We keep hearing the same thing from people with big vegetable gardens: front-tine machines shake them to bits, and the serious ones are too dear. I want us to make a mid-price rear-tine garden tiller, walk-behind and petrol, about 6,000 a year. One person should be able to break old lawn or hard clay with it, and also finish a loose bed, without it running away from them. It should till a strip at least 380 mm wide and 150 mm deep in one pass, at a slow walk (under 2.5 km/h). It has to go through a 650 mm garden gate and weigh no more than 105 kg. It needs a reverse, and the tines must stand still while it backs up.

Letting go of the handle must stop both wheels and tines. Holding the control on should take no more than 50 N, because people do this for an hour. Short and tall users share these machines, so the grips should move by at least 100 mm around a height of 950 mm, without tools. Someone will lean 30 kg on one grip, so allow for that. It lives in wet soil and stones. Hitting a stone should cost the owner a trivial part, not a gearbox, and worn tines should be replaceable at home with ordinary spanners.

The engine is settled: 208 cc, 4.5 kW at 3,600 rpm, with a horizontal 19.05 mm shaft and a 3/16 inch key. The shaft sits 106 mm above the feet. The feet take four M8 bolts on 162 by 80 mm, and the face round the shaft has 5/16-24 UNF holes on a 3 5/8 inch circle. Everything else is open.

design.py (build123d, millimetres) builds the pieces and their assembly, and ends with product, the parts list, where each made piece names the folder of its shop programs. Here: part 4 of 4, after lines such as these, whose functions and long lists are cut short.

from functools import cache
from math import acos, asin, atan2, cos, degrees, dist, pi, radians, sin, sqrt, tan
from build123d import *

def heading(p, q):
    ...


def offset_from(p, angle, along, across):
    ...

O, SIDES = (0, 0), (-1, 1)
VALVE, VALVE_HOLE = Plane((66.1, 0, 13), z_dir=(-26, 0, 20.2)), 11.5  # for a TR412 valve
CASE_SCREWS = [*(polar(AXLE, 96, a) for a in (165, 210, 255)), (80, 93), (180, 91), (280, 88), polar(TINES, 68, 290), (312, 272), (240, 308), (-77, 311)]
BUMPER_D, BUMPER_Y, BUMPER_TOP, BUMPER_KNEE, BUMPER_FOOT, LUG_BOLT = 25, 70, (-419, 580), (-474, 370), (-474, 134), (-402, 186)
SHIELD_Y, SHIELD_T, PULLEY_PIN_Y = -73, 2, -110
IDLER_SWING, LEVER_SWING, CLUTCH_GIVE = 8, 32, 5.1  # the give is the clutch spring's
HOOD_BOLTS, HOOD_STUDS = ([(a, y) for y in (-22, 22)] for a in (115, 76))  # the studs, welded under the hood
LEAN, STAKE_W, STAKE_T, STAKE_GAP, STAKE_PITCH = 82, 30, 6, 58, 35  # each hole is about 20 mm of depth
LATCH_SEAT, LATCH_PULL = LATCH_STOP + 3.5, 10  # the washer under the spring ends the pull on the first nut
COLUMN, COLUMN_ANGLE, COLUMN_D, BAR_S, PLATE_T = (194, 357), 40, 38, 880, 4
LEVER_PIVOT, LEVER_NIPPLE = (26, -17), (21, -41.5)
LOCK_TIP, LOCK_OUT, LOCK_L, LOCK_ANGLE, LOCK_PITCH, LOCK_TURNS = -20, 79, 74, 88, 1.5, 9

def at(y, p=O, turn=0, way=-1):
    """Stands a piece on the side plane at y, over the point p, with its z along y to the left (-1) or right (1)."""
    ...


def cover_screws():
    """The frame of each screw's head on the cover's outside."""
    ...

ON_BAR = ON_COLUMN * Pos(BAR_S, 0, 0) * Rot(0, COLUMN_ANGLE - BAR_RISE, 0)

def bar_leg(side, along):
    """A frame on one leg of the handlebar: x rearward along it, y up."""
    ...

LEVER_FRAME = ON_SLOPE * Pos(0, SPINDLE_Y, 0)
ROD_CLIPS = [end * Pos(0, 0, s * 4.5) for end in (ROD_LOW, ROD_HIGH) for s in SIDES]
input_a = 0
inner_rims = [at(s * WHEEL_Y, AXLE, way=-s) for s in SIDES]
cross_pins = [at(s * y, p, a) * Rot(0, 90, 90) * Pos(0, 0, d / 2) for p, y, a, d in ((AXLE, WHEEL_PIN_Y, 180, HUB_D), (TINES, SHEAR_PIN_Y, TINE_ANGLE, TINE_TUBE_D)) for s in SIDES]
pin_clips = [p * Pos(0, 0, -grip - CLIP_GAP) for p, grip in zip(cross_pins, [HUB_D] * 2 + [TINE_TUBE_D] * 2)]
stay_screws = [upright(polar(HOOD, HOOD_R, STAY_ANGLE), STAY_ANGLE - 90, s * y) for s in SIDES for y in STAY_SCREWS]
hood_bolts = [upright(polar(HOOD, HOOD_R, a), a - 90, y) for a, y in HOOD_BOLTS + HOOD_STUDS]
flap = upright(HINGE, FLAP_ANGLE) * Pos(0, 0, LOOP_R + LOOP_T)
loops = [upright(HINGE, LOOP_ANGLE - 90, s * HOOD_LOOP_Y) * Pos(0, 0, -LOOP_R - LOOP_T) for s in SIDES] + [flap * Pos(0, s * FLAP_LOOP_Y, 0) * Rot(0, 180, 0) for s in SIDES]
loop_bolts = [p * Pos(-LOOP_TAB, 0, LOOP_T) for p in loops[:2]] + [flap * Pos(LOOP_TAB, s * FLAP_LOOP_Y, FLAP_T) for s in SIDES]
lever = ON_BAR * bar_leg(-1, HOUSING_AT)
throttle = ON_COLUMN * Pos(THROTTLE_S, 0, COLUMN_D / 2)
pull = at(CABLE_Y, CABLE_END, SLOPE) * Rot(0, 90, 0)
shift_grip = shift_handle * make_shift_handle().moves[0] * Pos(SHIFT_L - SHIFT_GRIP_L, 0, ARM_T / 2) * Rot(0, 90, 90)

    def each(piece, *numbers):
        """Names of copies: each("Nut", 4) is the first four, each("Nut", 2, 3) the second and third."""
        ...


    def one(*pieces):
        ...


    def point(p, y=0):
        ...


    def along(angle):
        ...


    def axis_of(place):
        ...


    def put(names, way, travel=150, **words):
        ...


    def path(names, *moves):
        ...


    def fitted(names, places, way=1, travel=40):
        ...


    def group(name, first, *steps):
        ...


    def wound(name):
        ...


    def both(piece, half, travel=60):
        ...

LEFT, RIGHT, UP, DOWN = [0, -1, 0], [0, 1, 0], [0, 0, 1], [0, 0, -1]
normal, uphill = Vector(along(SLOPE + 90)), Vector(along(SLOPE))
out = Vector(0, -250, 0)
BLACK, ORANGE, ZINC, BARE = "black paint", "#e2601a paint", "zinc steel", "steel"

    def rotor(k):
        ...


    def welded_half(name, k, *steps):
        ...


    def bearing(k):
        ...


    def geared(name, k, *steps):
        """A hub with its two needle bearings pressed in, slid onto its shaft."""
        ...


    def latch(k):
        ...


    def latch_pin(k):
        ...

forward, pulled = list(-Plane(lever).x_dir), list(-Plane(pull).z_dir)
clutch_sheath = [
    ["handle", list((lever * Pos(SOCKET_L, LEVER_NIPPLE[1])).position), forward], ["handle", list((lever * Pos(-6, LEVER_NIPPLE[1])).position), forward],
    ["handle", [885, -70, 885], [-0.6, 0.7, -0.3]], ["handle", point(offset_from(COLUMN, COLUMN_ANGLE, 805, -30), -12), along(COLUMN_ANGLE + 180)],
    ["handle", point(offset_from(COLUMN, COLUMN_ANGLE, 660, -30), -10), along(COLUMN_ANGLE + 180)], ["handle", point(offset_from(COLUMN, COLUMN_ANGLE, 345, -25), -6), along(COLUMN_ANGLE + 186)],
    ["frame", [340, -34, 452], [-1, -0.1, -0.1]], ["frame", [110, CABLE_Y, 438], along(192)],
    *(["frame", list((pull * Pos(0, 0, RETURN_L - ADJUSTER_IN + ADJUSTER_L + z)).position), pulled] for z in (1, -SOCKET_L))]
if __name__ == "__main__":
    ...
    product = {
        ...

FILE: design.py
        "cables": [
            {"d": 5, "finish": "black rubber", "through": clutch_sheath},  # the clutch's sheath, and the wire in it
            {"d": 2, "finish": ZINC, "through": [["drive lever", list((lever * Pos(*LEVER_NIPPLE)).position), forward], *clutch_sheath,
                                                 *([body, list((pull * Pos(0, 0, z)).position), pulled] for body, z in (("idler arm", 16), ("cable end", 1)))]},
            {"d": 6, "finish": "black rubber", "through": [  # throttle; it goes on behind the air cleaner to the engine's governor
                ["handle", list((throttle * Pos(-22, 0, 14)).position), along(COLUMN_ANGLE + 180)], ["handle", point(offset_from(COLUMN, COLUMN_ANGLE, 700, 20), 20), along(COLUMN_ANGLE + 195)],
                ["handle", point(offset_from(COLUMN, COLUMN_ANGLE, 645, -3), 25), along(COLUMN_ANGLE + 200)], ["handle", point(offset_from(COLUMN, COLUMN_ANGLE, 570, -22), 14), along(COLUMN_ANGLE + 180)],
                ["handle", point(offset_from(COLUMN, COLUMN_ANGLE, 150, 0), 26), along(COLUMN_ANGLE + 170)], ["frame", [170, 59, 456], [-1, 0, 0]], ["frame", [20, 59, 456], [-1, 0, 0]], ["frame", [-125, 96, 446], [-1, 0, 0]]]},
        ],
        "rolls": {"along": [-1, 0, 0], "wheels": [["axle", "Tyre-1"], ["axle", "Tyre-2"]], "driven_by": "axle"},
        "digs": each("Left blade", 6) + each("Right blade", 6) + one("Depth stake", "Drag stake"),
        "order": [
            welded_half("right case", 1, put("Spindle bush-1", normal, 60), put("Nipple nut-1", RIGHT, 20)), {"put": ["@right case"]}, bearing(2),
            group("spindle", "Shift spindle-1", put("Shift arm-1", -normal, 30), {"put": ["Spindle seal-1"], "in_place": "opened"}), path("@spindle", -72 * normal, out),
            group("fork", "Shift fork-1", put("Fork pin-1", normal, 30)), path("@fork", -12 * normal, out),
            put("Shift rail-1", LEFT), *(put(name, -normal, 60) for name in one("Detent ball", "Detent spring", "Detent screw")), path("Sliding pinion-1", 30 * uphill, out),
            put(each("Gear shaft", 4), LEFT), put(each("Shaft nut", 6, 10), RIGHT, 30), put("Gear spacer-1", LEFT), *(put(f"Thrust washer-{k}", LEFT) for k in range(12, 5, -1)),
            put(["Gear-3", "Idler gear-2"], LEFT), *geared("Cluster pinion", 1, put("Gear-4", LEFT, 30), put("Gear-1", LEFT, 30)), put("Thrust washer-1", LEFT),
            *geared("Tine drive sprocket", 2, put("Gear-2", RIGHT, 30)), *geared("Wheel drive sprocket", 3), *geared("Reverse idler", 4, put("Idler gear-1", LEFT, 30)), *geared("Tine idler", 5),
            put(each("Thrust washer", 2, 5), LEFT), put(each("Gear spacer", 2, 3) + one("Long spacer", "Idler spacer"), LEFT),
            *(put(name, LEFT, 300) for name in one("Tine shaft", "Right sprocket spacer", "Tine sprocket", "Left sprocket spacer")), wound("Tine chain-1"),
            group("axle", "Axle-1", put("Axle sprocket-1", LEFT, 250)), put("@axle", LEFT, 400), wound("Wheel chain-1"),
            group("input", "Input shaft-1", bearing(1)), put("@input", LEFT, 250),
            put("Gasket-1", LEFT, 300), welded_half("left case", 0, put(each("Shield stud", 3), LEFT, 20), put("Cable bracket-1", normal, 20)), put("@left case", LEFT, 300),
            put(each("Case screw", len(CASE_SCREWS)), LEFT, 80), put(each("Case nut", len(CASE_SCREWS)), RIGHT, 80), put(each("Shaft nut", 5), LEFT, 30), *both("Oil seal", 2, 200), put("Grease nipple-1", RIGHT, 30),
            put("Gear indicator-1", RIGHT, 60), put(each("Indicator screw", 2), normal, 40), path(each("Indicator nut", 2), -11 * normal, -out),
            group("shift lever", "Lever hub-1", put("Shift lever-1", normal, 30)), put("@shift lever", normal, 60), put("Lever hub pin-1", -Plane(LEVER_FRAME).x_dir, 30),
            *both("Engine bracket", 1), put("Bracket bolt-1", LEFT, 60), put("Bracket nut-1", RIGHT, 60),
            put(one("Engine", "Crankshaft", "Fuel tank", "Muffler", "Blower housing"), UP, 200),
            group("bumper", "Bumper-1", put("Bumper plate-1", [1, 0, 0]), put("Bumper strap-1", [-1, 0, 0], 60), put("Bumper lug-1", along(heading(BUMPER_FOOT, LUG_BOLT)), 60)), put("@bumper", [-1, 0, 0]),
            put(each("Engine bolt", 4), DOWN, 60), *(path(f"Engine nut-{k}", (0, 0, 15), (-45, 0, 0), out) for k in (1, 2)), *(path(f"Engine nut-{k}", (0, 0, 18), way) for k, way in ((3, out), (4, -out))), put("Lug bolt-1", LEFT, 60), put("Lug nut-1", RIGHT, 60),
            put("Left counterweight-1", LEFT, 60), put("Right counterweight-1", RIGHT, 60), put("Weight rod-1", LEFT, 260), *both("Weight nut", 1),
            put("Stake guide-1", LEFT, 10), put(each("Guide bolt", 5), LEFT, 30), put([*each("Stake spacer", 2), "Stake stop-1"], RIGHT, 28), put("Latch guide-1", RIGHT, 22), put(each("Guide nut", 5), RIGHT, 18),
            group("flap", "Flap-1", *fitted(each("Hinge loop", 3, 4), loops[2:]), *fitted(each("Loop bolt", 3, 4), loop_bolts[2:]), *fitted(each("Loop nut", 3, 4), loop_bolts[2:], -1), put(each("Flap pad", 2), axis_of(loops[2]), 30), put(each("Pad bolt", 2), axis_of(flap), 20)),
            group("hood", "Hood-1", *fitted(each("Hood stud", 2), hood_bolts[2:], -1, 20), *latch(0), *latch(1), *fitted(each("Hinge loop", 2), loops), *fitted(each("Loop bolt", 2), loop_bolts), *fitted(each("Loop nut", 2), loop_bolts, -1, 15),
                  put("@flap", axis_of(flap), 100), put("Hinge pin-1", LEFT, 450), *both("Hinge cap", 1, 20)),
            put("@hood", along(HOOD_STUDS[0][0]), 400), *fitted(each("Hood bolt", 2), hood_bolts),
            *(path(f"Hood nut-{k + 1}", Plane(p).z_dir * -16, (0, 4 * y, 0), (0, 0, -400)) for k, (p, (_, y)) in enumerate(zip(hood_bolts, HOOD_BOLTS + HOOD_STUDS))),
            *both("Hood stay", 1, 30), *both("Stay stud nut", 2, 30), *fitted(each("Stay screw", 4), stay_screws, -1, 20), *fitted(each("Stay screw nut", 4), stay_screws, 1, 20),
            put("Drag stake-1", along(LEAN), 380), put("Depth stake-1", along(LEAN + 180), 400), put("Stake bolt-1", RIGHT, 30), put("Stake handle-1", LEFT, 30), *latch_pin(0), *latch_pin(1),
            *(step for k in (0, 1) for step in (rotor(k), put(f"@rotor {k + 1}", (LEFT, RIGHT)[k], 200))),
            *(path(f"Shear pin-{k + 1}", Plane(p).z_dir * 175, (0, 0, -300)) for k, p in enumerate(cross_pins[2:])),
            *(path(f"Pin clip-{k}", Plane(p).x_dir * 18, Plane(p).z_dir * -aside, (0, 0, -300)) for k, p, aside in zip((3, 4), pin_clips[2:], (8, 160))),
            put(each("Side plate", 2), DOWN, 300), put("Left outer shield-1", LEFT, 30), put("Right outer shield-1", RIGHT, 30), *both("Side bolt", 3),
            *(path(f"Side nut-{k + 1}", (0, 12 - 24 * (k // 3), 0), (0, 0, -300)) for k in range(6)),
            group("handle", "Column-1", put(one("Handle plate", "Lock plate"), along(COLUMN_ANGLE + 180), 120), put("Lock nut-1", LEFT, 20), put("Handlebar-1", along(COLUMN_ANGLE), 40), put("Shift bracket-1", LEFT, 30)),
            put("@handle", uphill, 200), put(each("Pivot bolt", 2), RIGHT, 60), put(each("Pivot nut", 2), LEFT, 60), *(put(name, RIGHT, 60) for name in each("Handle lock", 2) + one("Lock washer")),
            group("lock", "Lock lever-1", put("Lock nut-2", LEFT, 40), put("Lock knob-1", along(LOCK_ANGLE), 30)), put("@lock", RIGHT, 60),
            put("Pivot stud-1", LEFT, 80), put("Stud nut-1", RIGHT, 60),
            group("idler arm", "Idler arm-1", put("Pivot sleeve-1", RIGHT, 40), put("Idler bolt-1", RIGHT, 60), put("Cable terminal-1", uphill, 80), *(put(name, pulled, 80) for name in one("Clutch spring", "Terminal washer", "Terminal nut"))),
            put("@idler arm", LEFT, 80), put("Stud clip-1", [-1, 0, 0], 20),
            group("adjuster", "Cable adjuster-1", put("Adjuster nut-2", pulled, 35)), put("@adjuster", uphill, 30), put("Adjuster nut-1", pulled, 20), put("Return spring-1", normal, 30),
            group("inner shield", "Inner shield-1", put(each("Belt keeper", 2), RIGHT, 40), put(each("Keeper nut", 2), LEFT, 40)),
            put(each("Shield spacer", 3), LEFT, 80), put("@inner shield", LEFT, 200), put(each("Shield nut", 3), LEFT, 30), put(each("Engine face bolt", 2), LEFT, 30),
            put(one("Idler hub", "Idler pulley"), LEFT, 60), put("Idler nut-1", LEFT, 30),
            put("Key-1", [1, 0, 0], 12), put("Engine pulley-1", LEFT, 60), put("Pulley set screw-1", UP, 20),
            group("pulley", "Pulley hub-1", put("Pulley half-2", LEFT, 40), put("Pulley half-1", LEFT, 40)), put("@pulley", LEFT, 60), put("Pulley pin-1", along(input_a), 30), wound("Belt-1"),
            put("Belt cover-1", LEFT, 200), *fitted(each("Cover screw", 3), [at(SHIELD_Y) * p for p in cover_screws()], travel=20),
            *(step for k, outer, inner in ((1, LEFT, RIGHT), (2, RIGHT, LEFT)) for step in (
                group(f"wheel {k}", f"Wheel hub-{k}", put(f"Outer rim half-{k}", outer, 100), put(f"Inner rim half-{k}", inner, 100),
                      put(f"Tyre valve-{k}", -Plane(inner_rims[k - 1] * VALVE.location).z_dir, 40), put(f"Tyre-{k}", inner, 150)), put(f"@wheel {k}", outer, 200))),
            *fitted(each("Wheel pin", 2), cross_pins, travel=200), *(put(f"Pin clip-{k + 1}", Plane(p).x_dir, 25) for k, p in enumerate(pin_clips[:2])),
            group("lever", "Drive lever-1", put("Barrel nipple-1", axis_of(lever), 20)),
            group("drive lever", "Lever housing-1", put("@lever", Plane(lever).x_dir, 60), put("Lever bolt-1", axis_of(lever), 40), put("Lever nut-1", -Plane(lever).z_dir, 20)), put("@drive lever", Plane(lever).x_dir, 200), put("Housing screw-1", axis_of(lever), 40), put("Housing nut-1", -Plane(lever).z_dir, 20),
            *(put(f"Grip-{k + 1}", Plane(ON_BAR * bar_leg(s, 0)).x_dir, 140) for k, s in enumerate(SIDES)),
            put(one("Throttle body", "Throttle lever"), along(COLUMN_ANGLE + 90), 40), put(each("Throttle screw", 2), along(COLUMN_ANGLE + 90), 60), put(each("Throttle nut", 2), along(COLUMN_ANGLE - 90), 20),
            put("Shift rod-1", normal, 20), put("Console-1", along(COLUMN_ANGLE + 90), 150), put([*each("Console screw", 2), "Long console screw-1"], along(COLUMN_ANGLE - 90), 70),
            put("Pivot stud-2", LEFT, 40), put("Stud nut-2", RIGHT, 20),
            group("shift handle", "Shift handle-1", put("Pivot sleeve-2", RIGHT, 40), put("Shift grip-1", axis_of(shift_grip), 120)), put("@shift handle", LEFT, 60), put("Stud clip-2", [-1, 0, 0], 20),
            *(path(f"Hairpin-{k + 1}", Plane(p).x_dir * 30, (0, -26, 0), (0, 0, 400)) for k, p in enumerate(ROD_CLIPS[:2])), *(put(f"Hairpin-{k + 3}", Plane(p).x_dir, 25) for k, p in enumerate(ROD_CLIPS[2:])),
        ],
        "show": [
            {"move": {"depth latch": LATCH_PULL}, "seconds": 0.3},
            {"move": {"depth stake": STAKE_PITCH}, "seconds": 0.5},
            {"move": {"depth latch": 0}, "seconds": 0.3},
            {"move": {"drive lever": LEVER_SWING, "throttle": 20}, "seconds": 0.8},
            {"move": {"engine": 14400, "flap": 20}, "seconds": 3.5, "steady": True},
            {"move": {"drive lever": 0, "flap": 0}, "seconds": 0.6},
        ],
        "spec": {
            "size": [1590, 546, 1000], "grams": 92000,
            "work": [{"drive": "drive lever", "by": "hand", "out": "idler arm", "travel": IDLER_SWING, "newtons": 9000}],
            "loads": [{"joint": "tines", "newton_metres": 210}, {"joint": "axle", "newton_metres": 130}, {"on": "Grip-1", "newtons": 300, "way": DOWN}, {"on": "Grip-2", "newtons": 150, "way": RIGHT}],
        },
    }
